**Hand-over after the visit to the artists' group**

They need one robot, a single piece, for an interactive show. It is a voice-commanded steel cube: a boxy wheeled base that drives about a steel-plate arena and shoves at the boundary. A lit camera inside "beats" like a heart, and its picture shows on a small monochrome television standing uncovered on top.

- Visitors speak to a computer beside the arena, which sends motion codes and sound by 433 MHz radio. That end is theirs. If commands stop, the robot must stop within 1 s.
- Look: machinery in open view, left and right sides visibly unlike, front face plain with no openings. Visitors stay outside the arena.
- Arena: indoors and dry, plate joints with steps up to 3 mm, boundary an upright wall 300 mm high. It is hit at full speed, forwards and astern, many times a day.
- Speed at least 0.35 m/s. Each driven wheel rated 30 N m, 60 N m peak.
- Heart: 40 to 90 beats a minute, camera up to 0.3 kg.
- No trailing cable. 24 V on board, about 370 W at rated load, 3 hours of show per charge.
- A 200 N shove high on the television, from front or back, must not tip it over.
- An emergency stop that an attendant can reach over the boundary, and that cuts every motion.
- Travels in a crate 1000 wide, 800 long and 1000 mm high inside. They hope for 65 kg. The venue's lift table takes 85 kg.
- Budget about €15,000, parts and labour.

We are a small sheet-metal and machine shop. One robot pays for no moulds or press tools, and one fitter builds it. Whatever needs adjusting or a new fuse during the show must be reachable without taking the robot apart.

## Design

**What the arena asks**

1. *Load cases.* I take 75 kg, or 735 N, as the working mass. The hard cases are 60 N m at a wheel, full-speed contact with the boundary, and 200 N on the television 854 mm above the floor, which is 171 N m.

**Standing on an uneven steel floor**

2. *Three wheels.* Four wheels on a stiff box would leave a driven tyre light at a plate joint. Two 250 mm driven wheels at the rear and one 75 mm castor in front always share the load. The centre of mass is estimated 18 mm behind the box's middle, so going forwards the tyres carry about 735 × 139.5/351.5 = 292 N.

3. *Skids for the shove.* Three wheels tip sooner, so four nylon skids hang 6 mm above the floor on bars, two in front and two behind. Screwed straight to the floor plate, the front pair would hold 735 × 0.236 = 173 N m, and tilting onto them would use up the margin over 171. Their bars carry them 60 mm further and end 31 mm ahead of the front wall. With a 3 mm step in the worst place, more than 1.3 mm is left. The rear bars end 10 mm behind the tyres, so a wall met squarely astern touches them first and cannot jam a wheel.

**A box that is thin where it can be**

4. *Local plates under a thin skin.* The box is 500 × 500 × 600 mm. Side walls 6 mm thick would carry the drives alone, but would add about 21 kg and save only 4.5 kg of reinforcement. That makes some 92 kg, over the lift table's limit. I use 1.5 mm walls in S235 on a frame of 20 × 3 angle, with windowed 6 mm backing plates welded between the corner posts behind wheels and drives.

5. *The front wall stays blank.* Switches, fuses, charging socket and stop go on the rear wall.

**Two unlike drives, one speed**

6. *Different motors.* Two finned motors, one each side, would make the robot about 1020 mm wide over the cable loops, too wide for the crate. Two slim motors would fit but look alike. So the left has a finned 120 W motor standing out from the wall, and the right a slim 120 W motor lying across the front right corner.

7. *Common parts, different chains.* For the budget, both sides share the same 25:1 planetary reducer and toothed belt, and the sprockets even out the speeds.
   - Left: 1400 rpm / (25 × 54/30) = 31 rpm.
   - Right: 3000 rpm / (25 × 54/14) = 31 rpm.
   - On a 250 mm tyre that is 0.41 m/s.

8. *Torque along the path.* At 83 % efficiency the left gives 0.82 × 45 × 0.83 = 30.6 N m and the right 0.38 × 96.4 × 0.83 = 30.4 N m. The drivers limit current to 13 A, twice the rated 6.5 A, which gives the peak. A reducer directly on the wheel would see 60 N m against its 40 N m rating. Behind the chain it sees 60 × 30/54 = 33 N m on the left and 16 N m on the right. With friction of 0.7 the two tyres together slip at 292 × 0.7 × 0.125 = 26 N m, so a stalled robot spins its wheels first.

9. *Axles.* At 60 N m the chain pulls 60/0.109 = 550 N and the tyre pushes 480 N. Together with the weight they bend the left stub axle by about 95 N m at its plate. The 4 mm weld round the 28 mm collar then sees 95,000/(π × 14² × 4) = 39 MPa, against 208 MPa allowed in S235 by EN 1993-1-8. The axle's step to 25 mm sees 81,000/(π × 25³/32) = 53 MPa, against a yield of 345 MPa in S355. The outer 6204 bearing carries about 1 kN. It is clamped, and the inner 6005 floats.

10. *Tension.* Both reducers slide in slots for their belts. For the chain, an idler plate slides on the left, and the whole drive slides on three M8 studs on the right. The right belt case leads the front wall by 72 mm and meets the boundary first, so the backing plate's strips widen toward it.

**A heart that beats**

11. *Crank and rocker.* A reversing motor would need a sensor and control for each beat. A 25 mm crank, 120 mm link and 50 mm lever, on axes 120 mm apart, turn steady rotation into a 61° swing, one beat per turn. A 0.3 kg camera, never more than 190 mm from the pivot, asks at most 0.56 N m at the arm when still, and the gear motor gives 1.5 N m at the crank. The head hangs plumb on its own pivot, with a light spring and rubber stops at 45°.

**Supply, stop and leads**

12. *Supply.* Two 12 V 12 Ah lead-acid batteries sit at the rear, where their weight loads the driven tyres. Rated draw is 2 × 6.5 × 24 + 4.5 × 12 = 366 W.

13. *Stop.* One contact of the button drops the contactor that feeds both wheel drives, and the other cuts the heart motor. The controller drops the same contactor after 0.5 s without a command. The button is 530 mm up on the rear wall, above the boundary. In mid-arena nobody can reach it, so the attendant also carries a radio stop, on 2.4 GHz to keep clear of the show's 433 MHz. Its receiver sits outside the rear wall, since the steel would shield it. It has a contact in series with each of the button's, and opens both when its signal fails.

14. *Leads.* Motor leads end in keyed plugs on the side walls. The camera lead loops at each pivot. The television's lead rises through a grommet in the lid and unplugs about 120 mm below the rim.

**How it is made, once**

- Walls, floor, plates, brackets and lid: laser-cut sheet, folded where needed. Floor tabs place the walls, and 4 mm pins the backing plates and skid bars, which saves a welding fixture for them. Posts and rails are sawn angle.
- Hubs, wheel discs, axles, spacers and pivot parts: turned.
- Belt cases: milled from aluminium plate, since a casting would need a pattern.
- Crank, link, arm and head: laser-cut aluminium, with bores reamed afterwards.
- Tyres, plugs and pads: cut from rubber sheet.
- Bought: motors, reducers, belts, chains, bearings, castor, electrical units, tube and television board.

**Building and reaching it**

1. Weld bars, posts, rails and castor well to the floor. Pin and weld the backing plates to the side walls, set all walls on the floor's tabs, weld and paint.
2. Fit castor, skids, sockets and axles, then the wheels.
3. Build each drive on the bench, bolt it on, close and tension the chains.
4. Fit loudspeaker, batteries, electrics tray, rear controls and the radio stop's receiver, then the heart on its stand.
5. Build the television on the lid, plug it in and fit four M8 screws. Close the hatch.

In service, fuses change from outside. The left reducer's screws are reached by a key from inside the box, through plate, wall and case. For that the lid would have to come off, so a hatch in the left wall, above the backing plate, opens 180 × 130 mm for a hand and key. The right ones are reached through its case.

**Check against the brief**

- Crate: met. About 893 wide over the left cable loop, 687 long, 885 high over the aerial. The cross bars and chain covers asked for below must keep within the 107 mm of width and 113 mm of length left.
- Mass: the 65 kg hope is missed, as the estimate comes to about 75.5 kg. The changes asked for below come on top and may take much of the 9.5 kg left to the 85 kg limit, so the finished robot has to be weighed. Whether 75 kg or more will do is a question for the group.
- Speed: met, 0.41 m/s.
- Wheel torque: 30 N m not shown, as 30.4 N m rests on an assumed efficiency. It has to be measured at 6.5 A. If it falls short, drive sprockets of 28 and 13 teeth must replace those of 30 and 14; they add 7 % and leave 0.38 m/s. The 60 N m peak is within reducer and axle strength. The tyres cannot put either on the floor.
- 3 mm steps: the skids clear them. From a standstill the castor needs about 443 × 0.43 = 190 N to climb one, against 204 N of grip, so climbing is to be tested.
- Shove of 200 N: met toward the rear, where the weight holds about 240 N m about the rear skids. Met toward the front: level, it holds 735 × 0.296 = 218 N m about the front skids, of which the tilt takes about 11, or 11 × 156/96 = 18 once backing has swung the castor's wheel 60 mm nearer to them. That leaves 200 N m against 171.
- Boundary: to be tested. Forwards, the force is estimated at 2.4 kN and lands on one corner. With the left side leading, the slim motor's end touches first at about 4° and the finned motor from about 12°, so protecting the motors is missed there. A cross bar on longer front bars, from the finned motor's end to the right belt case, must touch first; its section has to be worked out. Astern, the two bars take it only within about 2° of square. At a larger angle a tyre's outer corner touches first, so protecting the wheels is missed there. A cross bar on the ends of both rear bars, 740 mm wide like the tyres, must touch first; its section has to be worked out. Both cross bars and their welds must be sized for many hits a day.
- Heart: 40 to 90 beats met by the motor, which gives 110 rpm at one beat a turn. With 0.3 kg the head is expected to bounce on its stops from about 70, so the full load at full rate is missed. A rotary damper on the head's pivot must calm it, sized by trial with 0.3 kg at 90 beats.
- Power: 366 W before converter loss, to be measured.
- 3 hours: 288 Wh at a mean 60 W suggests about 4 hours, to be tested.
- Radio loss: 0.5 s to the cut and an estimated 0.3 s of braking stay within 1 s, to be tested.
- Emergency stop: cuts all three motors, to be tested with wheels raised. The button is in reach over the boundary only when the robot's rear is near it. Everywhere else the attendant uses the radio stop, to be tested from all round the arena.
- Access: met. Fuses, both chains and the right belt are reached from outside, and the left belt through its hatch, with the lid on.
- Look: met. The front wall has no openings, though the right motor lies across its corner and two skid bars show below it. The sides are unlike and the machinery is open. The price is unguarded chains, acceptable only while people stay out. A hand over the boundary can reach them, so guarding is missed. Both need clear polycarbonate covers, which keep them in view and unscrew from outside for tensioning. Their shape round tyres, motors and sliding parts has to be worked out.
- Picture and sound: camera, television, radio and loudspeaker are in the model, but a clear picture and good reception aren't shown. Both are to be tested in the arena.
- Cost: not costed. Parts and labour must be priced against the €15,000 before release. Shared reducers and belts, flat-cut parts and timed moves without encoders serve it. Timed moves will drift.

**Open points**

The model that follows doesn't have these changes yet.
- Its release waits for the chain covers, both cross bars, the head's damper and the pricing.

design.py (build123d, millimetres) builds the pieces and their assembly, and ends with product, the parts list, where each made piece names the folder of its shop programs. Its other words: bodies: what moves as one, the first standing still; joins: how the copies of a body hold; joints: a tree, each at 0 in the pose drawn; stops: copies that meet at the end of a range; loops: pins that close a linkage; couples: gears, screws, belts and cables; rolls: how it runs on the floor; springs: their two ends; cables: drawn only; order: each copy with the way it comes from, and how far; show: about six seconds of the product at work; along: threaded on before the wire is fixed; yearly: how many are made in a year; spec: the ratings, loads, sizes and flows of such a product; drives: what moves each axis; tools: tool points with their payload. Part 1 of 4:

FILE: design.py
"""Voice-commanded steel cube: two chain-driven wheels, a rocking camera arm inside, and a bare television on the lid."""

import math

from build123d import *


UP = (Align.CENTER, Align.CENTER, Align.MIN)
DOWN = (Align.CENTER, Align.CENTER, Align.MAX)
PLUS_X, MINUS_X, PLUS_Y, MINUS_Y, PLUS_Z, MINUS_Z = (1, 0, 0), (-1, 0, 0), (0, 1, 0), (0, -1, 0), (0, 0, 1), (0, 0, -1)
SIDES = LEFT, RIGHT = -1, 1
CLEARANCE = {3: 3.4, 4: 4.5, 5: 5.5, 6: 6.6, 8: 9, 12: 13.5}  # ISO 273, medium
PRESS, LIGHT_PRESS, PLAY, SLIP = 0.02, 0.01, 0.04, 0.01  # on the diameter, of pressed and of sliding fits
EDGE = 0.5  # chamfer of turned pieces
COARSE = {3: 0.5, 4: 0.7, 5: 0.8, 6: 1, 8: 1.25, 12: 1.75}  # ISO 261 pitches
CLINCH_HOLE = {3: 4.2, 4: 5.4}  # of self-clinching nuts and stand-offs


def polar(radius, angle):
    return Vector(radius, 0).rotate(Axis.Z, angle)


def ring(diameter, count, start=0):
    """Points on a bolt circle."""
    return [polar(diameter / 2, start + k * 360 / count) for k in range(count)]


def grid(xs, ys):
    return [Vector(x, y) for x in xs for y in ys]


def both(size):
    return -size / 2, size / 2


def heading(vector):
    return math.degrees(math.atan2(vector.Y, vector.X))


# ---- Box
BOX, BOX_H, GROUND = 500, 600, 25
WALL_T, FLOOR_T, LID_T = 1.5, 3, 2
HALF = BOX / 2
INSIDE = HALF - WALL_T
DECK = GROUND + FLOOR_T
TOP = GROUND + BOX_H
RIM = TOP - LID_T
ANGLE, ANGLE_T = 20, 3  # frame of equal angle
POST_L, RAIL_L = RIM - DECK, 2 * (INSIDE - ANGLE)
FLOOR_TABS, FLOOR_TAB_W, NOTCH_PLAY = grid(both(300), [HALF - WALL_T / 2]), 30, 0.2  # each wall sits on two, which are welded over
LOCATOR_D, LOCATOR_L, LOCATOR_HOLE = 4, 8, 4.1  # ISO 8752 pins that place the backing plates and skid bars for welding
LID_PITCH, LID_R = 460, 2
LID_SCREWS = [Vector(LID_PITCH / 2, LID_PITCH / 2).rotate(Axis.Z, 90 * k) for k in range(4)]
TAB, TAB_END, TAB_T = 56, 14, 4  # corner tabs under the lid
WELD_NUT_AF, WELD_NUT_H, WELD_NUT_PILOT = 14, 6.5, 10.5  # DIN 929 M8
BACKING_T, BACKING_R = 6, 10  # plates inside the side walls
LEFT_BACKING = [(-RAIL_L / 2, 225), (40, 225), (130, 68), (RAIL_L / 2, 68), (RAIL_L / 2, 270), (155, 380), (-RAIL_L / 2, 380)]
LEFT_WINDOWS = [[(-50, 245), (60, 245), (60, 360), (-50, 360)], [(68, 255), (106, 188), (208, 188), (208, 255)], [(-208, 303), (-165, 303), (-152, 360), (-208, 360)],
                [(120, 150), (148, 100), (208, 100), (208, 150)], [(152, 272), (205, 272), (152, 352)]]
RIGHT_BACKING = [(-RAIL_L / 2, 105), (90, 105), (125, 68), (RAIL_L / 2, 68), (RAIL_L / 2, 188), (0, 188), (-110, 210), (-180, 320), (-RAIL_L / 2, 320)]  # its strips widen toward the drive, whose case meets the boundary first
RIGHT_WINDOWS = [[(-160, 150), (-20, 123), (115, 123), (115, 170), (-160, 170)], [(135, 100), (208, 100), (208, 150), (135, 150)], [(-210, 225), (-142, 225), (-178, 280), (-210, 280)]]
BACKING_PINS = {LEFT: [Vector(176, 165), Vector(-150, 250)], RIGHT: [Vector(176, 165), Vector(-140, 195)]}
MOTOR_SOCKETS, MOTOR_SOCKET_D = {LEFT: Vector(-110, 135), RIGHT: Vector(-70, 72)}, 20  # M20 x 1
SOCKET_D, SOCKET_PLAY, SOCKET_BUSH, SOCKET_FLANGE_T, SOCKET_NOSE = 16, 0.2, 12, 2.5, 8  # GX16
PLUG_L, PLUG_RING_L, PLUG_TAIL = 30, 12, 3
LID_SOCKET, LID_SOCKET_Z, SOCKET_TAB_END = Vector(-210, -210), 500, 40  # on a tab in the front left post, a hand below the rim
GROMMET, GROMMET_HOLE, GROMMET_BORE, TV_CABLE_D = Vector(0, -195), 12, 8, 7
LID_CLIP, LID_CLIP_EYE = Vector(216, -181), Vector(0, 11.5, 4.8)  # its screw holds the television's lead in a P-clip under the lid
AERIAL, AERIAL_H, AERIAL_HOLE = Vector(56, 20), 260, 6.6
STOP_BUTTON, MAIN_SWITCH, CHARGE_SOCKET = Vector(-130, 530), Vector(-130, 240), Vector(-60, 240)  # rear wall
FUSES, FUSE_DEPTH = {"main": Vector(0, 190), "converter": Vector(-130, 300), "charger": Vector(-60, 300)}, 45  # changed from outside, on the rear wall
BUTTON_HOLE, SOCKET_HOLE = 22.3, SOCKET_D + SOCKET_PLAY  # IEC 60947-5-1 and GX16
STOP_RECEIVER, RECEIVER_CASE, RECEIVER_SLEEVE, RECEIVER_HOLES = Vector(-25, 530), (80, 60, 30), (12, 10), grid(both(92), [0])  # of the radio stop, outside the rear wall, which would shield it
RECEIVER_SCREWS = [STOP_RECEIVER + p for p in RECEIVER_HOLES]
HATCH, HATCH_OPENING, HATCH_COVER, HATCH_R, HATCH_HOLES = Vector(-80, 490), (180, 130), (220, 170), 10, grid(both(200), both(150))  # in the left wall, for a hand and key to the reducer's screws
HATCH_SCREWS = [HATCH + p for p in HATCH_HOLES]
# cable: the wall's y, and the x and heights of its clips
WALL_CLIPS = {"television": (-INSIDE, -180, (220, 310, 400)), "stop": (INSIDE, -185, (290, 440)), "aerial": (INSIDE, 70, (260, 400, 540))}
WALL_CLIP, WALL_CLIP_T, WALL_CLIP_EYE = 19, 2, 6

# ---- Castor and skids. On three wheels both tyres keep their load on any floor; a skid touches only when the box is pushed over.
CASTOR_D, CASTOR_W, CASTOR_H, CASTOR_TRAIL = 75, 25, 100, 30
CASTOR_PLATE, CASTOR_PLATE_T = (77, 67), 2.5
CASTOR_BOLTS = grid(both(61.5), both(51.5))
WELL_HOLE, WELL_SPAN, WELL_W, WELL_T, WELL_TAB = 142, 154, 80, 4, 60
CASTOR_AT = Vector(0, ANGLE - INSIDE + WELL_SPAN / 2)  # its well stands against the front rail
SKID_D, SKID_GAP, SKID_SEAT, SKID_SINK_D, SKID_EDGE = 30, 6, 5, 13, 3
BAR_X, BAR_START, BAR_T, BAR_PINS_Y, REAR_SKID_Y = both(260), 150, 8, (165, 220), 350
FRONT_BAR_X, FRONT_SKID_Y = both(410), 266  # the front bars are drawn like the rear ones and turned round
SKID_H, SKIDS = GROUND - BAR_T - SKID_GAP, grid(FRONT_BAR_X, [-FRONT_SKID_Y]) + grid(BAR_X, [REAR_SKID_Y])
BAR_PINS, FRONT_BAR_PINS = grid(BAR_X, BAR_PINS_Y), grid(FRONT_BAR_X, [-y for y in BAR_PINS_Y])

# ---- Wheels; "out" is measured from the wall's outer face. The right one is like the left
WHEEL_D, TYRE_T, TYRE_W, TYRE_OUT = 250, 10, 20, 100
AXLE = Vector(230, WHEEL_D / 2)  # y, z
DISC_D, DISC_RECESS_D, DISC_WEB = WHEEL_D - 2 * TYRE_T, 208, 8
WEB_OUT = TYRE_OUT + (TYRE_W - DISC_WEB) / 2
WHEEL_BOLTS = ring(166, 5, 72)
HUB_SCREWS = ring(75, 6)
HUB_D, HUB_OUT, HUB_END, HUB_FLANGE_D, HUB_FLANGE_T, HUB_PILOT = 62, 18, 118, 90, 10, 56
WHEEL_BEARING, FLOATING_BEARING = (20, 47, 14), (25, 47, 12)  # the outer 6204 is clamped on the axle, the inner 6005 floats on it
BEARING_OUT, BEARING_FLOAT, HUB_BORE = (22, 96), 1, 41
CLIP_GROOVE_D, CLIP_GROOVE_W, CLIP_T = 49.5, 1.85, 1.75  # DIN 472, 47
AXLE_COLLAR, AXLE_THREAD, AXLE_SEAT_END, AXLE_L, AXLE_LEAD = 28, 12, 109, 132, 1.2
AXLE_SEAT_D, AXLE_STEP_D, COLLAR_END = WHEEL_BEARING[0] - SLIP, FLOATING_BEARING[0] - SLIP, BEARING_OUT[0] - BEARING_FLOAT  # g6, for inner rings that stand still
SPIGOT_SUNK = 3
AXLE_PLATE_Y, AXLE_PLATE_H, AXLE_PLATE_T = (135, HALF), 110, 8
AXLE_SCREWS = grid((150, 202), [AXLE.Y + z for z in both(80)])
CLAMP_RING_D, CLAMP_RING_T, SPROCKET_SPACER_D = 26, 5, 16
WHEEL_TEETH, WHEEL_SPROCKET_T = 54, 6
SPROCKET_WINDOWS, SPROCKET_WINDOW_D = ring(136, 5, 108), 54

PITCH, ROLLER_D, INNER_W, LINK_W, PIN_D, PIN_L, LINK_H, LINK_WAIST, LINK_T = 12.7, 8.51, 7.75, 11.3, 4.45, 17, 11.8, 9.4, 1.5
TOOTH_T, TOOTH_TIP, SPROCKET_L = 7.2, 2.7, 28
DRIVE_TEETH, DRIVE_HUB, IDLER_TEETH = {LEFT: 30, RIGHT: 14}, {LEFT: 60, RIGHT: 41}, 21
LINKS = {LEFT: 108, RIGHT: 114}

# ---- Drives: each has its origin on the reducer's axis in the plate's face, x toward the motor, z along the motor
BELT_PITCH, BELT_TEETH, PULLEY_TEETH, BELT_W = 5, 78, 24, 9  # HTD 5M
CENTRES = (BELT_TEETH - PULLEY_TEETH) * BELT_PITCH / 2
MOTOR_AT = Vector(CENTRES, 0)
PULLEY_Z, PULLEY_HUB_D, PULLEY_HUB_L, PULLEY_FACE, PULLEY_RIM_D, PULLEY_RIM_T = 9, 27, 8, 11, 42, 1.5
BELT_Z = PULLEY_Z + PULLEY_HUB_L + PULLEY_RIM_T + PULLEY_FACE / 2
SHAFT_D, SHAFT_L, SMALL_KEY, SMALL_KEY_Z, SMALL_KEY_TOP = 9, 30, (3, 16), 18, 5.7  # DIN 6885
OUTPUT_D, BIG_KEY, BIG_KEY_Z, BIG_KEY_TOP = 20, (6, 20), 57, 12.5  # DIN 6885
REDUCER_D, REDUCER_L, REDUCER_SPIGOT, REDUCER_RATIO, SPIGOT_H = 70, 34, 40, 25, 2.5
REDUCER_SCREWS, REDUCER_SLOT, BELT_TRAVEL = ring(56, 4), 6, 2  # the reducer slides to tension the belt
KEY_HOLE, KEY_WINDOW = 7, ring(80, 4)  # a key reaches the reducer's screws through the case; on the left also through wall and backing plate
TEETH_Z = 45
OUTPUT_END, OUTPUT_TAP = TEETH_Z - TOOTH_T / 2 + SPROCKET_L, 19  # flush with the sprocket's hub; M8, for the washer that retains the left one
MOTOR_SPIGOT = {LEFT: 50, RIGHT: 25}  # IEC 56 B14 on the left
MOTOR_SCREWS = {LEFT: ring(65, 4, 45), RIGHT: ring(40, 4, 45)}
FIN_D, FIN_ROOT_D, FIN_T, FINS, FRAME_Z, SHIELD_D, SHIELD_END, CAP_D, MOTOR_L = 110, 88, 3, 32, (14, 136), 98, 158, 62, 180
YOKE_T, YOKE_L = 3, 90  # steel ring behind the magnets, in the finned motor's aluminium frame; the slim motor's can is its yoke
TIE_BOLTS = ring(102, 4, 45)
COVER, COVER_SCREWS = (FRAME_Z[1] - FRAME_Z[0] - 20, 38, 3), grid(both(88), both(24))  # of the finned motor's terminals
SLIM_D, SLIM_CAN_Z, SLIM_L = 58, (12, 130), 140
PLATE_T = 8
DRIVE_LEAN = {LEFT: 28, RIGHT: 10}  # of the line from reducer to motor, forward from plumb
CASE_W, CASE_H, CASE_FLOOR = {LEFT: 100, RIGHT: 76}, {LEFT: 36, RIGHT: 32}, {LEFT: 6, RIGHT: 4}
CASE_HEAD, CASE_CORNER = 46, 12  # the left case's square end
CASE_EDGE, CASE_THREAD = 2, {LEFT: 6, RIGHT: 4}
POCKET_D, POCKET_WAIST, POCKET_R = {LEFT: (80, 80), RIGHT: (70, 60)}, {LEFT: 56, RIGHT: 48}, 10
CASE_SCREWS = {LEFT: grid([-33], both(76)) + grid([58], both(78)), RIGHT: grid((42, 110), both(62))}
CASE_DOWELS = {LEFT: grid([80], both(78)), RIGHT: grid([52], both(62))}
DOWEL_D, DOWEL_L, DOWEL_HOLE = 5, 16, 10  # ISO 2338
WINDOW, WINDOW_R, WINDOW_DEPTH, WINDOW_X = (36, 18), 5, 16, {LEFT: 0, RIGHT: 78}  # the left one shows how the belt tracks, the right one opens on its free span
GAUGE_HOLE, GAUGE_X = 7, 69  # under the left case, for a tension gauge at mid-span
WINDOW_LEDGE, PLUG_T, PLUG_SEAT, PLUG_OVERSIZE, PRY_NOTCH = 2, 6, 4, 0.4, (10, 6)  # the plug stands proud, and a notch leads under its end
OPENING = tuple(size - 2 * WINDOW_LEDGE for size in WINDOW)
STANDOFFS, STANDOFF_D, STANDOFF_L = [Vector(-206, 300), Vector(-206, 125), Vector(-170, 205)], 32, 72
STANDOFF_STUD_L, STANDOFF_STUD_OUT = 110, 95  # fixed studs of class 8.8 carry standoffs and drive while the nuts are loose
STANDOFF_TRAVEL, IDLER_TRAVEL = (3, 7), (4, 16)  # to slacken and to tighten each chain
DRIVE_X = {LEFT: -HALF - CASE_H[LEFT] - PLATE_T, RIGHT: HALF + STANDOFF_L}
CHAIN_OUT = {side: side * (DRIVE_X[side] - TEETH_Z) - HALF for side in SIDES}
SPROCKET_SPACER_L = {side: WEB_OUT - CHAIN_OUT[side] - WHEEL_SPROCKET_T / 2 for side in SIDES}
LEFT_REDUCER, RIGHT_REDUCER_Z, IDLER_Y = Vector(-115, 318), 228, 108
IDLER_PLATE, IDLER_PLATE_T, IDLER_PLATE_DROP = (80, 104), 6, 30
IDLER_SLOTS = grid(both(56), (0, -58))
IDLER_POST_D, IDLER_BORE, IDLER_RING_D, IDLER_RING_W = 30, 16, 24, 18
IDLER_SEAT = CHAIN_OUT[LEFT] - IDLER_RING_W / 2
IDLER_POST_L, IDLER_RELIEF, IDLER_TAP, IDLER_DRILL = IDLER_SEAT + IDLER_RING_W - 0.5, 4, 20, 24


def pitch_radius(teeth):
    return PITCH / 2 / math.sin(math.pi / teeth)


def chain_course(wheels):
    """For each of the (centre, teeth), taken anticlockwise: the angle at which the chain meets it, the pitches wrapped on it, and the pitches in the run that leaves it."""
    leaves, runs = [], []
    for (a, n), (b, m) in zip(wheels, wheels[1:] + wheels[:1]):
        step = pitch_radius(n) - pitch_radius(m)
        leaves.append(heading(b - a) - math.degrees(math.acos(step / (b - a).length)))
        runs.append(math.sqrt((b - a).length ** 2 - step**2) / PITCH)
    return [(leaves[k - 1], (leaves[k] - leaves[k - 1]) % 360 / 360 * n, runs[k]) for k, (_, n) in enumerate(wheels)]


def tensioned(wheels_at, slack, tight, links):
    """The wheels, with the adjustable one slid from slack toward tight until the chain is taut."""
    for _ in range(40):
        middle = (slack + tight) / 2
        if sum(wrap + run for _, wrap, run in chain_course(wheels_at(middle))) < links:
            slack = middle
        else:
            tight = middle
    return wheels_at(middle)


def chain_pins(wheels):
    """Every pin of the chain, and for each wheel the angle of a tooth gap."""
    pins, gaps, ahead = [], [], 0
    for (centre, teeth), (angle, wrap, run) in zip(wheels, chain_course(wheels)):
        gaps.append(angle + ahead * 360 / teeth)
        while ahead < wrap + run - 1e-6:
            turn = angle + min(ahead, wrap) * 360 / teeth
            pins.append(centre + polar(pitch_radius(teeth), turn) + polar(max(ahead - wrap, 0) * PITCH, turn + 90))
            ahead += 1
        ahead -= wrap + run
    return pins, gaps


CHAIN_WHEELS = {
    LEFT: tensioned(lambda z: [(AXLE, WHEEL_TEETH), (Vector(IDLER_Y, z), IDLER_TEETH), (LEFT_REDUCER, DRIVE_TEETH[LEFT])], 310, 370, LINKS[LEFT]),
    RIGHT: tensioned(lambda y: [(AXLE, WHEEL_TEETH), (Vector(y, RIGHT_REDUCER_Z), DRIVE_TEETH[RIGHT])], -240, -290, LINKS[RIGHT]),
}
IDLER = CHAIN_WHEELS[LEFT][1][0]
REDUCER = {side: CHAIN_WHEELS[side][-1][0] for side in SIDES}
GAPS = {side: chain_pins(CHAIN_WHEELS[side])[1] for side in SIDES}

# ---- Heart: crank and rocker with a sprung head
HEART_X, HEART_Y, CRANK_Z, PIVOT_Z = 140, -95, 270, 390
CRANK_R, ROD_L, LEVER_L, ARM_L, LENS_REACH, CRANK_ANGLE = 25, 120, 50, 150, 40, 195
STAND_W, STAND_H, STAND_T, STAND_RIB = 90, 395, 3, 24
FOOT, FOOT_T, FOOT_AT, FOOT_HOLES = (110, 96), 4, Vector(HEART_X + 5, HEART_Y), grid(both(86), both(64))  # its nuts lie clear of all that is above them
STAND_Z = DECK + FOOT_T
STAND_WINDOW, STAND_WINDOW_UP = (160, 50), 120
STAND_STUDS = [FOOT_AT + p for p in FOOT_HOLES]
GEAR_MOTOR_D, GEAR_BOX_L, GEAR_CAN_L, GEAR_BOSS, GEAR_SHAFT_D, GEAR_SHAFT_L, GEAR_FLAT = 36, 39.5, 57, 22, 8, 20, 3
GEAR_MOTOR_SCREWS = ring(28, 4, 45)
PIVOT_BEARING = (8, 22, 7)  # 608
HOUSING_D, HOUSING_L, HOUSING_FLANGE_D, HOUSING_FLANGE_T, HOUSING_PILOT, HOUSING_BORE = 32, 36, 52, 6, 28, 19
HOUSING_SCREWS = ring(42, 3)
PIVOT_GROOVE_D, PIVOT_GROOVE_W, PIVOT_CLIP_T, PIVOT_TAIL = 7.6, 0.9, 0.8, 3  # DIN 471, 8
ARM_X, ARM_T, ARM_W, ARM_BOSS_D, ROD_T, ROD_W, EYE_D = 7, 10, 18, 24, 8, 12, 22
FACE_X = ARM_X + ARM_T
PIVOT_L = FACE_X + STAND_T + HOUSING_L + PIVOT_TAIL
BUSH, BUSH_OVERSIZE, SHOULDER_L, PIVOT_WASHER_T = (8, 12, 10), 0.04, 12, 1.6  # ISO 2795 bush, s7 in H7, on an ISO 7379 screw; an ISO 7089 washer under the head sets the end play
BUSH_MIDDLE = (SHOULDER_L - PIVOT_WASHER_T) / 2
ROD_X = FACE_X + BUSH_MIDDLE - ROD_T / 2
HEAD_SWING, TAIL_L, TAIL_W, BUMPER_D, BUMPER_H, BUMPER_R = 45, 25, 10, 10, 8, 21
HEAD_ANGLE = -90  # the camera hangs plumb, so a load at its lens doesn't turn it; it looks down on the lit tray and swings toward the crank
TAIL_ANGLE = -90
TAIL = polar(TAIL_L, TAIL_ANGLE)
ANCHOR_AT, ANCHOR_D, ANCHOR_NECK, ANCHOR_HEAD, SPRING_X = 70, 6, 5.5, (10, 2), 32
SPRING_D, SPRING_WIRE, SPRING_COILS, SPRING_FREE = 8, 0.6, 30, 36  # it balances the lamp and draws the head back to the middle
CAMERA, CAMERA_AT, HEAD_W = (22, 26), 21, 20
CAMERA_SCREWS, CAMERA_SINK = grid([CAMERA_AT], both(12)), 6.72  # ISO 10642, flush to pass over the arm
LAMP, LAMP_D, LAMP_FOOT, LAMP_SCREWS = Vector(28, 29), 24, (14, 18), grid([0], both(8))
LAMP_HOLES = [LAMP + p for p in LAMP_SCREWS]
CLIP_EYE, CLIP_FOOT = Vector(0, 8, 3.4), 1.6  # P-clips of the head's flex
ARM_CLIPS, STAND_CLIPS, STAND_CLIP_IN = grid((30, 55), [1]), (200, 380), 18
CRANK_AXIS, PIVOT_AXIS = Vector(HEART_Y, CRANK_Z), Vector(HEART_Y, PIVOT_Z)
CRANK_PIN = CRANK_AXIS + polar(CRANK_R, CRANK_ANGLE)
DIAGONAL = CRANK_PIN - PIVOT_AXIS
ARM_ANGLE = heading(DIAGONAL) + 180 - math.degrees(math.acos((DIAGONAL.length**2 + LEVER_L**2 - ROD_L**2) / (2 * DIAGONAL.length * LEVER_L)))
LEVER_PIN, HEAD_AXIS = PIVOT_AXIS - polar(LEVER_L, ARM_ANGLE), PIVOT_AXIS + polar(ARM_L, ARM_ANGLE)
HANG = HEAD_ANGLE - ARM_ANGLE
BUMPER_ANGLES = [HANG + leg + way * (HEAD_SWING + math.degrees(math.asin((width + BUMPER_D) / 2 / BUMPER_R))) for way, leg, width in ((-1, TAIL_ANGLE, TAIL_W), (1, 0, HEAD_W))]
BUMPERS = [Vector(ARM_L, 0) + polar(BUMPER_R, angle) for angle in BUMPER_ANGLES]
SPRING_LINE = Vector(ARM_L - ANCHOR_AT, 0) + polar(TAIL_L, HANG + TAIL_ANGLE)
SPRING_L = SPRING_LINE.length - ANCHOR_D

# ---- Electrics
TRAY, TRAY_Y, TRAY_T, TRAY_LIP = (400, 150), 45, 1.5, 15
MOUNTS, MOUNT_D, MOUNT_H, MOUNT_PLATE, MOUNT_STUD, MOUNT_TAP = grid(both(376), both(100)), 20, 20, 2, 18, 6
TRAY_TOP = DECK + MOUNT_H + TRAY_T
# name: place on the tray, length, width and height of its case, columns and rows of terminals
MODULES = {
    "left driver": (Vector(-122, -37), (84, 58, 30), (4, 1)),
    "right driver": (Vector(122, -37), (84, 58, 30), (4, 1)),
    "inlet": (Vector(-150, 45), (36, 40, 20), (3, 2)),
    "contactor": (Vector(-88, 45), (40, 40, 42), (2, 2)),
    "converter": (Vector(-12, 41), (62, 46, 22), (3, 1)),
    "amplifier": (Vector(72, 41), (56, 44, 20), (3, 1)),
    "radio": (Vector(147, 41), (40, 32, 16), (3, 1)),
}
EAR, EAR_T, TERMINAL_PITCH, TERMINAL_H = 6, 2, (12, 24), 8
RESISTOR_AT, RESISTOR, RESISTOR_LUG_T, RESISTOR_TAGS = Vector(-140, 8.5), (27.3, 14, 14.8), 2.2, 49
RESISTOR_HOLES = [Vector(9.15, 9.9) * way for way in (-1, 1)]
RESISTOR_SCREWS = [RESISTOR_AT + p for p in RESISTOR_HOLES]
MODULE_SCREWS = [place + Vector(x, 0) for place, size, _ in MODULES.values() for x in both(size[0] + 2 * EAR)]
BOARD, BOARD_T, BOARD_AT, BOARD_LIFT = (110, 76), 1.6, Vector(0, -28), 8.5
BOARD_SCREWS = grid(both(BOARD[0] - 10), both(BOARD[1] - 10))
HEADERS = {"supply": Vector(-10, 31), "coil": Vector(-40, 31), "stop": Vector(-27, 31), "amplifier": Vector(12, 31), "radio": Vector(30, 31), "left driver": Vector(-49, 0), "right driver": Vector(49, 0),
           "heart": Vector(-30, -31), "head": Vector(-8, -31), "television": Vector(28, -31)}
BATTERY, BATTERY_TABS = (151, 98, 95), grid([-62], both(64))  # 12 V 12 Ah
BATTERY_TAB, RECEPTACLE = (6.3, 0.8, 6), (9.5, 5, 22)  # each tab is covered by an insulated receptacle, with one wire
BATTERY_PLAY = 1.5  # to the upright legs of stop and rear rail, for cases that are 1 over size
BATTERY_Y = INSIDE - ANGLE - BATTERY_PLAY - BATTERY[1] / 2
CUSHION_L, CUSHION_T, CUSHION_SQUEEZED, CUSHIONS = 60, 6, 4, grid(both(210), [BATTERY_Y])
STRAP_W, STRAP_T, STRAP_FOOT, STRAP_SPAN, STRAP_H, BATTERY_STOP_L = 28, 3, 26, 2 * (BATTERY[0] + BATTERY_PLAY), BATTERY[2] + CUSHION_SQUEEZED, 200
STRAP_STUDS = grid(both(STRAP_SPAN + 2 * STRAP_T + 32), [BATTERY_Y])
SPEAKER, SPEAKER_D, SPEAKER_LIFT, SPEAKER_T, SPEAKER_RING_BORE = Vector(-140, -140), 102, 5, 0.8, 94
SPEAKER_HOLES = grid(both(81.5), both(81.5))
VENTS, VENT = grid(range(-160, 161, 20), [TRAY_Y]), (110, 10)  # under the tray
FLOOR_WINDOWS, FLOOR_WINDOW = grid(both(120), [BATTERY_Y]), (100, 74, 10)  # covered by the batteries, to save weight
SOUND_HOLES, SOUND_HOLE_D = [Vector()] + ring(36, 6) + ring(70, 12), 12

# ---- Television
TV_Y, TV_W, TV_DEPTH, TV_H, TV_T, TV_FOOT = -10, 192, 192, 216, 2, 30
TV_PAD_D, TV_PAD_T, TV_LIFT = 18, 5, 4  # each foot floats between rubber pads, squeezed from 5 to 4
TV_SLEEVE_D, TV_SLEEVE_L, TV_FOOT_HOLE = 8, 2 * TV_LIFT + TV_T, 10
TUBE_UP = 125
TUBE_Z = TOP + TV_LIFT + TUBE_UP
TV_TAB, TV_EARS = (18, 22), grid(both(168), both(164))
TV_WINDOW, TV_WINDOW_UP = (144, 162), 111
TV_FOOT_L, TV_FOOT_SCREWS = 160, grid(both(152), both(120))
TUBE_SECTIONS = [(0, 180, 152, 34), (-26, 152, 130, 44), (-54, 96, 86, 38), (-78, 46, 46, 22)]  # depth, width, height, corner
TUBE_FACE, TUBE_BULGE, NECK_D, NECK_END, BAND_T, BAND_W = 26, 9, 22, -165, 3, 20
TV_BOARD, TV_BOARD_AT, TV_BOARD_LIFT = (140, 200), Vector(-20, 112), 4
TV_BOARD_SCREWS = grid(both(126), both(186))
BACK, BACK_T, BACK_DROP, BACK_R, BACK_FLOOR, BACK_EDGE = (220, 234), 12, 10, 4, 5, 2
BACK_RECESSES, BACK_RECESS_R = [(Vector(0, -13), (156, 118)), (Vector(0, 80), (148, 28))], 7
BACK_SINK_D, BACK_SINK = 9, 5
BACK_VENTS, BACK_VENT = grid([-60], (8, 19, 30)), (22, 4)
BACK_FIELD_AT, BACK_FIELD, BACK_FIELD_R, BACK_FIELD_DEPTH = Vector(46, 12), (58, 18), 3, 1  # for the rating plate
TV_SOCKET, TV_KNOB, TV_SWITCH, TV_PHONOS = Vector(57, -18), Vector(-64, -16), Vector(-63, -50), grid((-36, -22), (2, -18))
KNOB_HOLE, SWITCH_HOLE, PHONO_HOLE, TV_COLLAR = 7.2, 12.2, 6.2, (30, 17, 3)


# ======== Places


def at(origin, z=PLUS_Z, x=None):
    return Location(Plane(origin, x_dir=x or (PLUS_Y if z[0] else PLUS_X), z_dir=z))


def across(x, point, way=1, turn=0):
    """On an axis across the robot: z points along way * x, and x is turned from +y toward +z."""
    return at((x, point.X, point.Y), (way, 0, 0), (0, math.cos(math.radians(turn)), math.sin(math.radians(turn))))


def outside(side, point, out=0, turn=0):
    return across(side * (HALF + out), point, side, turn)


def on(point, z):
    return Pos(point.X, point.Y, z)


def under(point, z):
    return on(point, z) * Rot(180, 0, 0)


def spot(place, x=0, y=0, z=0):
    return tuple((place * Pos(x, y, z)).position)


DRIVE = {side: across(DRIVE_X[side], REDUCER[side], -1, 270 - DRIVE_LEAN[side]) for side in SIDES}
OUTPUT = {side: across(DRIVE_X[side], REDUCER[side], -1, GAPS[side][-1]) for side in SIDES}
WHEEL = {side: outside(side, AXLE, 0, 180 * (side == LEFT)) for side in SIDES}
LEFT_DRIVE_SCREWS, WALL_KEY_HOLES, BACKING_KEY_WINDOW = [[Vector(spot(DRIVE[LEFT], p.X, p.Y)[1:]) for p in points] for points in (CASE_SCREWS[LEFT], REDUCER_SCREWS, KEY_WINDOW)]
IDLER_SCREWS = [IDLER + p for p in IDLER_SLOTS]
STANDOFF_EARS = [Vector(spot(DRIVE[RIGHT].inverse(), 0, p.X, p.Y)[:2]) for p in STANDOFFS]
WALL_SCREWS = {LEFT: {6: LEFT_DRIVE_SCREWS + IDLER_SCREWS, 8: AXLE_SCREWS}, RIGHT: {8: STANDOFFS + AXLE_SCREWS}}
SPEAKER_STUDS, MOUNT_STUDS = [SPEAKER + p for p in SPEAKER_HOLES], [p + Vector(0, TRAY_Y) for p in MOUNTS]
FLOOR_STUDS = {4: SPEAKER_STUDS, 6: STAND_STUDS + STRAP_STUDS + MOUNT_STUDS}
TRAY_HOLES = {CLINCH_HOLE[3]: [BOARD_AT + p for p in BOARD_SCREWS] + RESISTOR_SCREWS, CLINCH_HOLE[4]: MODULE_SCREWS}
HEART = Pos(HEART_X, HEART_Y)
CRANK, ARM, HEAD = across(HEART_X, CRANK_AXIS, 1, CRANK_ANGLE), across(HEART_X, PIVOT_AXIS, 1, ARM_ANGLE), across(HEART_X, HEAD_AXIS, 1, HEAD_ANGLE)
ROD = across(HEART_X, CRANK_PIN, 1, heading(LEVER_PIN - CRANK_PIN))
GEAR_MOTOR, HOUSING = across(HEART_X - STAND_T, CRANK_AXIS), across(HEART_X - STAND_T, PIVOT_AXIS, -1, 90)
TRAY_FACE = Pos(0, TRAY_Y, TRAY_TOP)
BATTERIES = [at((side * BATTERY[0] / 2, BATTERY_Y, DECK), x=(-side, 0, 0)) for side in SIDES]
CASTOR = at((CASTOR_AT.X, CASTOR_AT.Y, CASTOR_H), x=MINUS_Y)
QUARTERS = [Rot(0, 0, 90 * k) for k in range(4)]
TV_BRACKET = {side: at((side * TV_W / 2, TV_Y, TOP + TV_LIFT), (-side, 0, 0), (0, -side, 0)) for side in SIDES}
TUBE, TV_BACK = at((0, TV_Y + TV_DEPTH / 2, TUBE_Z), PLUS_Y, MINUS_X), at((0, TV_Y - TV_DEPTH / 2, TUBE_Z), MINUS_Y)
CHASSIS = TV_BRACKET[LEFT] * on(TV_BOARD_AT, -TV_BOARD_LIFT)
TV_FEET = [p + Vector(0, TV_Y) for p in TV_FOOT_SCREWS]
ON_WALL = {name: [at((x, y, z), (0, -y, 0), PLUS_Z) for z in heights] for name, (y, x, heights) in WALL_CLIPS.items()}


def rear(point, out=0):
    return at((point.X, HALF + out, point.Y), PLUS_Y, MINUS_X)


# ======== Shared features


def half_section(*corners):
    """The outline (radius, z) of a round piece, to be revolved about z."""
    with BuildSketch(Plane.XZ) as section:
        Polygon(*corners, align=None)
    return section.sketch


def flange(start, end, height, t):
    """A leg bent up through 90 degrees, inside radius t, on the right of the flat's edge from start to end."""
    along = Vector(end) - Vector(start)
    with BuildPart() as leg:
        with BuildSketch(Plane(start, x_dir=along.cross(Vector(PLUS_Z)), z_dir=-along)):
            with Locations((0, 2 * t)):
                Circle(2 * t)
                Circle(t, mode=Mode.SUBTRACT)
            Rectangle(2 * t, 2 * t, align=Align.MIN, mode=Mode.INTERSECT)
            with Locations((t, 2 * t)):
                Rectangle(t, height - 2 * t, align=Align.MIN)
        extrude(amount=-along.length)
    return leg.part


def sleeve(d, bore, length, edge=0.0):
    with BuildPart() as part:
        Cylinder(d / 2, length, align=UP)
        if edge:
            chamfer(part.edges().filter_by(GeomType.CIRCLE), edge)
        Hole(bore / 2)
    return part.part


def sprocket_outline(teeth, turn=0):
    """ISO 606 tooth form, with a gap at the angle turn."""
    r, seat, flank, half = pitch_radius(teeth), 0.505 * ROLLER_D, 0.12 * ROLLER_D * (teeth + 2), 70 - 45 / teeth
    foot, centre = Vector(r, 0) + polar(seat, 180 - half), Vector(r, 0) + polar(seat + flank, 180 - half)
    top = r + TOOTH_TIP
    tip = polar(top, heading(centre) - math.degrees(math.acos((centre.length**2 + top**2 - flank**2) / (2 * centre.length * top))))
    with BuildSketch() as outline:
        with BuildLine():
            for k in range(teeth):
                a, b, c, d, e, f = [Vector(p.X, way * p.Y).rotate(Axis.Z, turn + (k + step) * 360 / teeth) for p, way, step in ((foot, -1, 0), (Vector(r - seat, 0), 1, 0), (foot, 1, 0), (tip, 1, 0), (tip, -1, 1), (foot, -1, 1))]
                ThreePointArc(a, b, c)
                RadiusArc(c, d, -flank)
                Line(d, e)
                RadiusArc(e, f, -flank)
        make_face()
    return outline.sketch


def slots(points, width, travel, way):
    """For screws at the points, which can move back and forth by travel along the heading way."""
    with BuildSketch() as openings:
        with Locations([p + polar((travel[1] - travel[0]) / 2, way) for p in points]):
            SlotCenterToCenter(sum(travel), width, rotation=way)
    return openings.sketch


def keyway(key, z, top):
    """A parallel key, form A, lying on the +x side of a shaft along z."""
    width, length = key
    with BuildPart() as part:
        with BuildSketch(Plane((top, 0, z), x_dir=PLUS_Z, z_dir=MINUS_X)):
            SlotOverall(length, width)
        extrude(amount=width)
    return part.part


# ======== Box


def make_floor():
    with BuildPart() as floor:
        with BuildSketch():
            Rectangle(2 * INSIDE, 2 * INSIDE)
            with Locations([turn * on(p, 0) for turn in QUARTERS for p in FLOOR_TABS]):
                Rectangle(FLOOR_TAB_W, WALL_T)
            with Locations(CASTOR_AT):
                Circle(WELL_HOLE / 2, mode=Mode.SUBTRACT)
                Rectangle(WELL_TAB + NOTCH_PLAY, WELL_SPAN + NOTCH_PLAY, mode=Mode.SUBTRACT)
            with Locations(BAR_PINS + FRONT_BAR_PINS):
                Circle(LOCATOR_HOLE / 2, mode=Mode.SUBTRACT)
            with Locations([SPEAKER + p for p in SOUND_HOLES]):
                Circle(SOUND_HOLE_D / 2, mode=Mode.SUBTRACT)
            with Locations(VENTS):
                SlotOverall(*VENT, rotation=90, mode=Mode.SUBTRACT)
            with Locations(FLOOR_WINDOWS):
                RectangleRounded(*FLOOR_WINDOW, mode=Mode.SUBTRACT)
        extrude(amount=FLOOR_T)
        for d, points in FLOOR_STUDS.items():
            with Locations(points):
                Hole(d / 2)
    return floor.part


def wall(width, holes):
    """A wall in its own height above the ground; holes: (points, diameter)."""
    with BuildPart() as plate:
        with BuildSketch():
            with Locations((0, (GROUND + RIM) / 2)):
                Rectangle(width, RIM - GROUND)
            with Locations([(p.X, GROUND) for p in FLOOR_TABS]):
                Rectangle(FLOOR_TAB_W + NOTCH_PLAY, 2 * FLOOR_T, mode=Mode.SUBTRACT)
            for points, d in holes:
                with Locations(points):
                    Circle(d / 2, mode=Mode.SUBTRACT)
        extrude(amount=WALL_T)
    return plate.part


def side_wall(side, *more):
    screws = [(points, CLEARANCE[thread]) for thread, points in WALL_SCREWS[side].items()]
    return wall(2 * INSIDE, [([MOTOR_SOCKETS[side]], MOTOR_SOCKET_D + SOCKET_PLAY), (BACKING_PINS[side], LOCATOR_HOLE), *screws, *more])


def make_front_wall():
    return wall(BOX, [])


def make_rear_wall():
    return wall(BOX, [([STOP_BUTTON, MAIN_SWITCH, *FUSES.values()], BUTTON_HOLE), ([CHARGE_SOCKET], SOCKET_HOLE), ([STOP_RECEIVER], RECEIVER_SLEEVE[0] + 0.5), (RECEIVER_SCREWS, CLEARANCE[4])])


def make_left_wall():
    with BuildPart() as plate:
        add(side_wall(LEFT, (WALL_KEY_HOLES, KEY_HOLE), (HATCH_SCREWS, CLINCH_HOLE[4])))
        with BuildSketch():
            with Locations(HATCH):
                RectangleRounded(*HATCH_OPENING, HATCH_R)
        extrude(amount=WALL_T, mode=Mode.SUBTRACT)
    return plate.part


def make_hatch_cover():
    with BuildPart() as cover:
        with BuildSketch():
            RectangleRounded(*HATCH_COVER, HATCH_R)
            with Locations(HATCH_HOLES):
                Circle(CLEARANCE[4] / 2, mode=Mode.SUBTRACT)
        extrude(amount=WALL_T)
    return cover.part


def make_right_wall():
    return side_wall(RIGHT)


def angle_bar(length):
    with BuildPart() as bar:
        with BuildSketch():
            Rectangle(ANGLE, ANGLE_T, align=Align.MIN)
            Rectangle(ANGLE_T, ANGLE, align=Align.MIN)
        extrude(amount=length)
    return bar.part


def make_post():
    return angle_bar(POST_L)


def make_rail():
    return angle_bar(RAIL_L)


def make_battery_stop():
    return angle_bar(BATTERY_STOP_L)


def post_tab(hole_at, hole, end):
    """Lies in the corner of a post; its hole is hole_at from the box's middle, both ways."""
    corner = INSIDE - ANGLE_T - hole_at
    with BuildPart() as tab:
        with BuildSketch():
            with Locations((corner, corner)):
                Polygon((0, 0), (-TAB, 0), (-TAB, -end), (-end, -TAB), (0, -TAB), align=None)
            Circle(hole / 2, mode=Mode.SUBTRACT)
        extrude(amount=TAB_T)
    return tab.part


def make_corner_tab():
    return post_tab(LID_PITCH / 2, WELD_NUT_PILOT, TAB_END)


def make_socket_tab():
    return post_tab(-LID_SOCKET.X, SOCKET_HOLE, SOCKET_TAB_END)


def backing_plate(side, outline, windows):
    with BuildPart() as plate:
        with BuildSketch() as flat:
            Polygon(*outline, align=None)
            for corners in windows:
                Polygon(*corners, align=None, mode=Mode.SUBTRACT)
            fillet([v for wire in flat.face().inner_wires() for v in wire.vertices()], BACKING_R)
        extrude(amount=BACKING_T)
        for thread, points in WALL_SCREWS[side].items():
            with Locations(points):
                Hole((WELD_NUT_PILOT if thread == 8 else thread) / 2)
        with Locations(BACKING_PINS[side]):
            Hole(LOCATOR_D / 2)
    return plate.part


def make_left_backing_plate():
    return backing_plate(LEFT, LEFT_BACKING, [*LEFT_WINDOWS, BACKING_KEY_WINDOW[::-1]])


def make_right_backing_plate():
    return backing_plate(RIGHT, RIGHT_BACKING, RIGHT_WINDOWS)


def make_castor_well():
    x, y, height = WELL_SPAN / 2 - 2 * WELL_T, WELL_W / 2, CASTOR_H + WELL_T - DECK
    with BuildPart() as well:
        Box(2 * x, WELL_W, WELL_T, align=UP)
        for way in (-1, 1):
            add(flange((way * x, -way * y), (way * x, way * y), height, WELL_T))
        with Locations([(leg, 0, height) for leg in both(WELL_SPAN - WELL_T)]):
            Box(WELL_T, WELL_TAB, FLOOR_T, align=UP)  # tabs in the floor
        with Locations(CASTOR_BOLTS):
            Hole(CLEARANCE[8] / 2)
    return well.part


def make_lid():
    with BuildPart() as lid:
        with BuildSketch():
            RectangleRounded(BOX, BOX, LID_R)
            for points, d in ((LID_SCREWS, CLEARANCE[8]), (TV_FEET, CLEARANCE[5]), ([LID_CLIP], CLEARANCE[4]), ([GROMMET], GROMMET_HOLE), ([AERIAL], AERIAL_HOLE)):
                with Locations(points):
                    Circle(d / 2, mode=Mode.SUBTRACT)
        extrude(amount=LID_T)
    return lid.part


def make_skid():
    with BuildPart() as skid:
        Cylinder(SKID_D / 2, SKID_H, align=UP)
        chamfer(skid.edges().group_by(Axis.Z)[-1], SKID_EDGE)
        with Locations((0, 0, SKID_H)):
            CounterBoreHole(CLEARANCE[6] / 2, SKID_SINK_D / 2, SKID_H - SKID_SEAT)
    return skid.part


def skid_bar(skid_y):
    with BuildPart() as bar:
        with BuildSketch():
            with Locations((0, skid_y)):
                Circle(SKID_D / 2)
                Rectangle(SKID_D, skid_y - BAR_START, align=(Align.CENTER, Align.MAX))
        extrude(amount=BAR_T)
        for points, d in ((grid([0], BAR_PINS_Y), LOCATOR_D), (grid([0], [skid_y]), 6)):
            with Locations(points):
                Hole(d / 2)
    return bar.part


def make_front_bar():
    return skid_bar(FRONT_SKID_Y)


def make_rear_bar():
    return skid_bar(REAR_SKID_Y)


# ======== Wheels


def make_axle_plate():
    with BuildPart() as plate:
        with BuildSketch():
            with Locations((sum(AXLE_PLATE_Y) / 2 - AXLE.X, 0)):
                RectangleRounded(AXLE_PLATE_Y[1] - AXLE_PLATE_Y[0], AXLE_PLATE_H, 8)
            Circle(WHEEL_BEARING[0] / 2 + 0.1, mode=Mode.SUBTRACT)
            with Locations([p - AXLE for p in AXLE_SCREWS]):
                Circle(CLEARANCE[8] / 2, mode=Mode.SUBTRACT)
        extrude(amount=AXLE_PLATE_T)
    return plate.part


def make_stub_axle():
    seat, step, collar, thread, start = AXLE_SEAT_D / 2, AXLE_STEP_D / 2, AXLE_COLLAR / 2, AXLE_THREAD / 2, SPIGOT_SUNK
    with BuildPart() as axle:
        revolve(half_section((0, start), (seat - EDGE, start), (seat, start + EDGE), (seat, AXLE_PLATE_T), (collar, AXLE_PLATE_T), (collar, COLLAR_END - EDGE), (collar - EDGE, COLLAR_END),
                             (step, COLLAR_END), (step, BEARING_OUT[1] - EDGE), (step - EDGE, BEARING_OUT[1]), (seat, BEARING_OUT[1]),
                             (seat, AXLE_SEAT_END - AXLE_LEAD), (seat - AXLE_LEAD, AXLE_SEAT_END), (thread, AXLE_SEAT_END), (thread, AXLE_L - AXLE_LEAD), (thread - AXLE_LEAD, AXLE_L), (0, AXLE_L)), Axis.Z)
    return axle.part


def make_hub():
    flange_out = WEB_OUT - HUB_FLANGE_T
    with BuildPart() as hub:
        for d, z0, z1 in ((HUB_D, HUB_OUT, flange_out), (HUB_FLANGE_D, flange_out, WEB_OUT), (HUB_PILOT - PLAY, WEB_OUT, HUB_END)):
            with Locations((0, 0, z0)):
                Cylinder(d / 2, z1 - z0, align=UP)
        Hole(HUB_BORE / 2)
        for z0, z1 in ((HUB_OUT, BEARING_OUT[0] + FLOATING_BEARING[2]), (BEARING_OUT[1], HUB_END)):
            with Locations((0, 0, z0)):
                Cylinder((WHEEL_BEARING[1] - PRESS) / 2, z1 - z0, align=UP, mode=Mode.SUBTRACT)  # each outer ring is pressed to a shoulder
        rims = hub.edges().filter_by(GeomType.CIRCLE).group_by(Axis.Z)
        chamfer(rims[0] + rims[-1], EDGE)
        with Locations((0, 0, BEARING_OUT[1] + WHEEL_BEARING[2])):
            Cylinder(CLIP_GROOVE_D / 2, CLIP_GROOVE_W, align=UP, mode=Mode.SUBTRACT)  # a circlip holds the outer bearing on its shoulder
        with Locations([on(p, flange_out) for p in HUB_SCREWS]):
            Cylinder(3, HUB_FLANGE_T, align=UP, mode=Mode.SUBTRACT)
    return hub.part


def make_wheel_disc():
    dish = (TYRE_W - DISC_WEB) / 2
    bore, recess, rim = HUB_PILOT / 2, DISC_RECESS_D / 2, DISC_D / 2
    with BuildPart() as disc:
        revolve(half_section((bore + EDGE, dish), (recess - dish, dish), (recess, 0), (rim - EDGE, 0), (rim, EDGE), (rim, TYRE_W - EDGE), (rim - EDGE, TYRE_W), (recess, TYRE_W),
                             (recess - dish, TYRE_W - dish), (bore, TYRE_W - dish), (bore, dish + EDGE)), Axis.Z)
        with Locations(HUB_SCREWS):
            Hole(CLEARANCE[6] / 2)
        with Locations(WHEEL_BOLTS):
            Hole(CLEARANCE[8] / 2)
    return disc.part


def make_tyre():
    return sleeve(WHEEL_D, DISC_D + 0.1, TYRE_W)


def make_wheel_sprocket():
    with BuildPart() as sprocket:
        extrude(sprocket_outline(WHEEL_TEETH), WHEEL_SPROCKET_T, dir=PLUS_Z)
        Hole(HUB_D / 2 + 0.15)
        with Locations(WHEEL_BOLTS):
            Hole(CLEARANCE[8] / 2)
        with Locations(SPROCKET_WINDOWS):
            Hole(SPROCKET_WINDOW_D / 2)
    return sprocket.part


def make_clamp_ring():
    return sleeve(CLAMP_RING_D, CLEARANCE[AXLE_THREAD], CLAMP_RING_T, EDGE)


def make_short_spacer():
    return sleeve(SPROCKET_SPACER_D, CLEARANCE[8], SPROCKET_SPACER_L[LEFT], EDGE)


def make_long_spacer():
    return sleeve(SPROCKET_SPACER_D, CLEARANCE[8], SPROCKET_SPACER_L[RIGHT], EDGE)


# ======== Drives


def case_outline(side):
    with BuildSketch() as outline:
        with Locations(MOTOR_AT / 2):
            SlotCenterToCenter(CENTRES, CASE_W[side])
        if side == LEFT:
            Rectangle(CASE_W[side], CASE_W[side], align=(Align.MAX, Align.CENTER), mode=Mode.SUBTRACT)
            Rectangle(CASE_HEAD, CASE_W[side], align=(Align.MAX, Align.CENTER))
            fillet(outline.vertices().group_by(Axis.X)[0], CASE_CORNER)
    return outline.sketch


def pocket_outline(side):
    with BuildSketch() as outline:
        for centre, d in zip((Vector(), MOTOR_AT), POCKET_D[side]):
            with Locations(centre):
                Circle(d / 2)
        with Locations(MOTOR_AT / 2):
            Rectangle(CENTRES, POCKET_WAIST[side])
        fillet([v for v in outline.vertices() if abs(abs(v.Y) - POCKET_WAIST[side] / 2) < 0.01], POCKET_R)
    return outline.sketch


def window_place(side):
    return at((WINDOW_X[side], CASE_W[side] / 2, (CASE_H[side] + CASE_FLOOR[side]) / 2), PLUS_Y)


GAUGE_AT = Vector(GAUGE_X, -CASE_W[LEFT] / 2, CASE_H[LEFT] + PLATE_T - BELT_Z)


def belt_case(side):
    with BuildPart() as case:
        extrude(case_outline(side), CASE_H[side])
        chamfer(case.edges().group_by(Axis.Z)[0], CASE_EDGE)
        extrude(Pos(0, 0, CASE_FLOOR[side]) * pocket_outline(side), CASE_H[side], mode=Mode.SUBTRACT)
        with Locations(CASE_SCREWS[side]):
            Hole(CLEARANCE[CASE_THREAD[side]] / 2)
        with Locations([on(p, CASE_H[side]) for p in CASE_DOWELS[side]]):
            Hole((DOWEL_D + PLAY) / 2, DOWEL_HOLE)
            Hole(DOWEL_D / 2 - 0.1, DOWEL_HOLE + 1)
        with Locations(REDUCER_SCREWS):
            Hole(KEY_HOLE / 2)
        for size, depth in ((WINDOW, PLUG_SEAT), (OPENING, WINDOW_DEPTH)):
            with BuildSketch(Plane(window_place(side))):
                RectangleRounded(*size, WINDOW_R)
            extrude(amount=-depth, mode=Mode.SUBTRACT)
        with Locations(window_place(side) * Pos(WINDOW[0] / 2, 0)):
            Hole(PRY_NOTCH[0] / 2, PRY_NOTCH[1])
        if side == LEFT:
            with Locations(at(GAUGE_AT, MINUS_Y)):
                Hole(GAUGE_HOLE / 2, CASE_W[side] / 2)
    return case.part


def make_left_belt_case():
    return belt_case(LEFT)


def make_right_belt_case():
    return belt_case(RIGHT)


def make_window_plug():
    with BuildPart() as plug:
        with BuildSketch():
            RectangleRounded(WINDOW[0] + PLUG_OVERSIZE, WINDOW[1] + PLUG_OVERSIZE, WINDOW_R + PLUG_OVERSIZE / 2)
        extrude(amount=PLUG_T)
    return plug.part


def drive_seats(side):
    with BuildSketch() as seats:
        SlotCenterToCenter(BELT_TRAVEL, REDUCER_SPIGOT + PLAY)
        with Locations(MOTOR_AT):
            Circle((MOTOR_SPIGOT[side] + PLAY) / 2)
    return seats.sketch


def drive_plate(side, outline, screw_hole):
    with BuildPart() as plate:
        extrude(outline, PLATE_T)
        extrude(drive_seats(side), PLATE_T, mode=Mode.SUBTRACT)
        chamfer([edge for seat in plate.faces().sort_by(Axis.Z)[-1].inner_wires().sort_by(SortBy.LENGTH)[-2:] for edge in seat.edges()], EDGE)
        extrude(slots(REDUCER_SCREWS, REDUCER_SLOT, (BELT_TRAVEL / 2, BELT_TRAVEL / 2), 0), PLATE_T, mode=Mode.SUBTRACT)
        for points, d in (([MOTOR_AT + p for p in MOTOR_SCREWS[side]], CLEARANCE[5]), (CASE_SCREWS[side], screw_hole), (CASE_DOWELS[side], DOWEL_D - PRESS)):
            with Locations(points):
                Hole(d / 2)
    return plate.part


def make_left_drive_plate():
    return drive_plate(LEFT, case_outline(LEFT), CLEARANCE[CASE_THREAD[LEFT]])


def make_right_drive_plate():
    nose, ear = CASE_W[RIGHT] / 2, STANDOFF_D / 2
    circles = [(Vector(), nose), (STANDOFF_EARS[0], ear), (STANDOFF_EARS[2], ear), (STANDOFF_EARS[1], ear), (MOTOR_AT, nose)]
    normals = [heading(b - a) - math.degrees(math.acos((r - s) / (b - a).length)) for (a, r), (b, s) in zip(circles, circles[1:] + circles[:1])]
    with BuildSketch() as outline:
        with BuildLine():
            for k, ((a, r), (b, s)) in enumerate(zip(circles, circles[1:] + circles[:1])):
                if (wrap := (normals[k] - normals[k - 1]) % 360) < 180:
                    CenterArc(a, r, normals[k - 1], wrap)
                Line(a + polar(r, normals[k]), b + polar(s, normals[k]))
        make_face()
        add(slots(STANDOFF_EARS, CLEARANCE[8], STANDOFF_TRAVEL, 270 - DRIVE_LEAN[RIGHT]), mode=Mode.SUBTRACT)  # to tension the chain
    return drive_plate(RIGHT, outline.sketch, CASE_THREAD[RIGHT])


def make_standoff():
    return sleeve(STANDOFF_D, CLEARANCE[8], STANDOFF_L, EDGE)


def make_idler_plate():
    with BuildPart() as plate:
        with BuildSketch():
            with Locations((0, -IDLER_PLATE_DROP)):
                RectangleRounded(*IDLER_PLATE, 6)
            Circle(IDLER_BORE / 2 + 0.1, mode=Mode.SUBTRACT)
            add(slots(IDLER_SLOTS, CLEARANCE[6], IDLER_TRAVEL, 270), mode=Mode.SUBTRACT)  # to tension the chain
        extrude(amount=IDLER_PLATE_T)
    return plate.part

def make_idler_post():
    seat, body, start = (IDLER_BORE - PLAY) / 2, IDLER_POST_D / 2, SPIGOT_SUNK
    with BuildPart() as post:
        revolve(half_section((0, start), (seat - EDGE, start), (seat, start + EDGE), (seat, IDLER_PLATE_T), (body, IDLER_PLATE_T), (body, IDLER_SEAT - IDLER_RELIEF), (body - IDLER_RELIEF, IDLER_SEAT), (seat, IDLER_SEAT),
                             (seat, IDLER_POST_L - EDGE), (seat - EDGE, IDLER_POST_L), (0, IDLER_POST_L)), Axis.Z)
        with Locations((0, 0, IDLER_POST_L)):
            Hole(4, IDLER_TAP)
            Hole(3.4, IDLER_DRILL)
    return post.part


def motor_flange(side, d, length):
    with BuildPart() as shield:
        Cylinder(d / 2, length, align=UP)
        chamfer(shield.edges().group_by(Axis.Z)[0], 1.5)
        Cylinder(MOTOR_SPIGOT[side] / 2, SPIGOT_H, align=DOWN)
        if side == LEFT:
            with Locations(TIE_BOLTS):
                Cylinder(7, length, align=UP)
        Hole(5.1)
        with Locations((0, 0, length)):
            Hole(13, 8)  # seat of the 6000 bearing
        with Locations(MOTOR_SCREWS[side]):
            Cylinder(2.5, 10, align=UP, mode=Mode.SUBTRACT)
    return shield.part


def armature(d, z0, z1):
    """Shaft, laminations, winding heads and commutator between the bearings at z0 and z1."""
    with BuildPart() as rotor:
        revolve(half_section((0, -SHAFT_L), (SHAFT_D / 2 - 0.5, -SHAFT_L), (SHAFT_D / 2, 0.5 - SHAFT_L), (SHAFT_D / 2, -PULLEY_Z), (4.97, -PULLEY_Z), (4.97, z0 + 4), (0.35 * d, z0 + 6), (0.42 * d, z0 + 18), (d / 2, z0 + 18),
                             (d / 2, z1 - 36), (0.42 * d, z1 - 36), (0.35 * d, z1 - 24), (0.25 * d, z1 - 22), (0.25 * d, z1 - 4), (4.97, z1 - 4), (4.97, z1 + 8), (0, z1 + 8)), Axis.Z)
        add(keyway(SMALL_KEY, -SMALL_KEY_Z, SMALL_KEY_TOP), mode=Mode.SUBTRACT)
    return rotor.part


def motor_insides(bore, gap, z0, z1, magnets=2, yoke=0):
    """Field magnets round the armature, their steel yoke where the housing is none, and the armature's two bearings."""
    start, length = z0 + 16, z1 - z0 - 50
    with BuildPart() as fixed:
        with BuildSketch(Plane.XY.offset(start)):
            Circle(bore / 2 - yoke)
            Circle(gap / 2, mode=Mode.SUBTRACT)
            with PolarLocations(0, magnets // 2, angular_range=180):
                Rectangle(bore, 10, mode=Mode.SUBTRACT)
        extrude(amount=length)
        if yoke:
            with Locations((0, 0, start + (length - YOKE_L) / 2)):
                add(sleeve(bore, bore - 2 * yoke, YOKE_L))
        with Locations((0, 0, z0 - 8), (0, 0, z1)):
            add(sleeve(26, 10, 8))
    return fixed.part


def make_finned_motor_frame():
    with BuildPart() as frame:
        with BuildSketch(Plane.XY.offset(FRAME_Z[0])):
            Circle(FIN_ROOT_D / 2)
            with Locations([Rot(0, 0, k * 360 / FINS) for k in range(FINS) if k % (FINS / 4) != FINS / 8]):
                Rectangle(FIN_D / 2, FIN_T, align=(Align.MIN, Align.CENTER))
            Rectangle(FIN_D, 24)  # foot and terminal pad
            Circle(FIN_ROOT_D / 2 - 5, mode=Mode.SUBTRACT)
        extrude(amount=FRAME_Z[1] - FRAME_Z[0])
    return frame.part


TERMINAL_PAD = at((-FIN_D / 2, 0, sum(FRAME_Z) / 2), MINUS_X, PLUS_Z)


def make_finned_motor_shield():
    length = SHIELD_END - FRAME_Z[1]
    with BuildPart() as shield:
        with Locations((0, 0, FRAME_Z[1])):
            Cylinder(SHIELD_D / 2, length, align=UP)
        fillet(shield.edges().group_by(Axis.Z)[-1], 8)
        with Locations([on(p, FRAME_Z[1]) for p in TIE_BOLTS]):
            Cylinder(7, 14, align=UP)
        with Locations((0, 0, FRAME_Z[1])):
            Cylinder(13, 9, align=UP, mode=Mode.SUBTRACT)  # seat of the 6000 bearing
        with Locations(TERMINAL_PAD):
            Box(*COVER, align=UP)  # terminal cover
    return shield.part


def make_finned_motor_cap():
    with BuildPart() as cap:
        with Locations((0, 0, SHIELD_END)):
            Cylinder(CAP_D / 2, MOTOR_L - SHIELD_END, align=UP)
        fillet(cap.edges().group_by(Axis.Z)[-1], 6)
        with Locations((0, 0, SHIELD_END)):
            Cylinder(CAP_D / 2 - 2, MOTOR_L - SHIELD_END - 4, align=UP, mode=Mode.SUBTRACT)
        with Locations((0, 0, MOTOR_L)):
            Hole(12, 2)
    return cap.part


def make_finned_motor_bolts():
    with BuildPart() as bolts:
        with Locations([on(p, FRAME_Z[0]) for p in TIE_BOLTS]):
            Cylinder(2.5, FRAME_Z[1] - FRAME_Z[0], align=UP)
        with BuildSketch(Plane.XY.offset(FRAME_Z[1] + 14)):
            with Locations([p * 1.05 for p in TIE_BOLTS]):
                RegularPolygon(4, 6)
        extrude(amount=4)
        with Locations([TERMINAL_PAD * on(p, COVER[2]) for p in COVER_SCREWS]):
            Cone(3.5, 2.5, 2.4, align=UP)  # heads of the terminal cover's screws
    return bolts.part
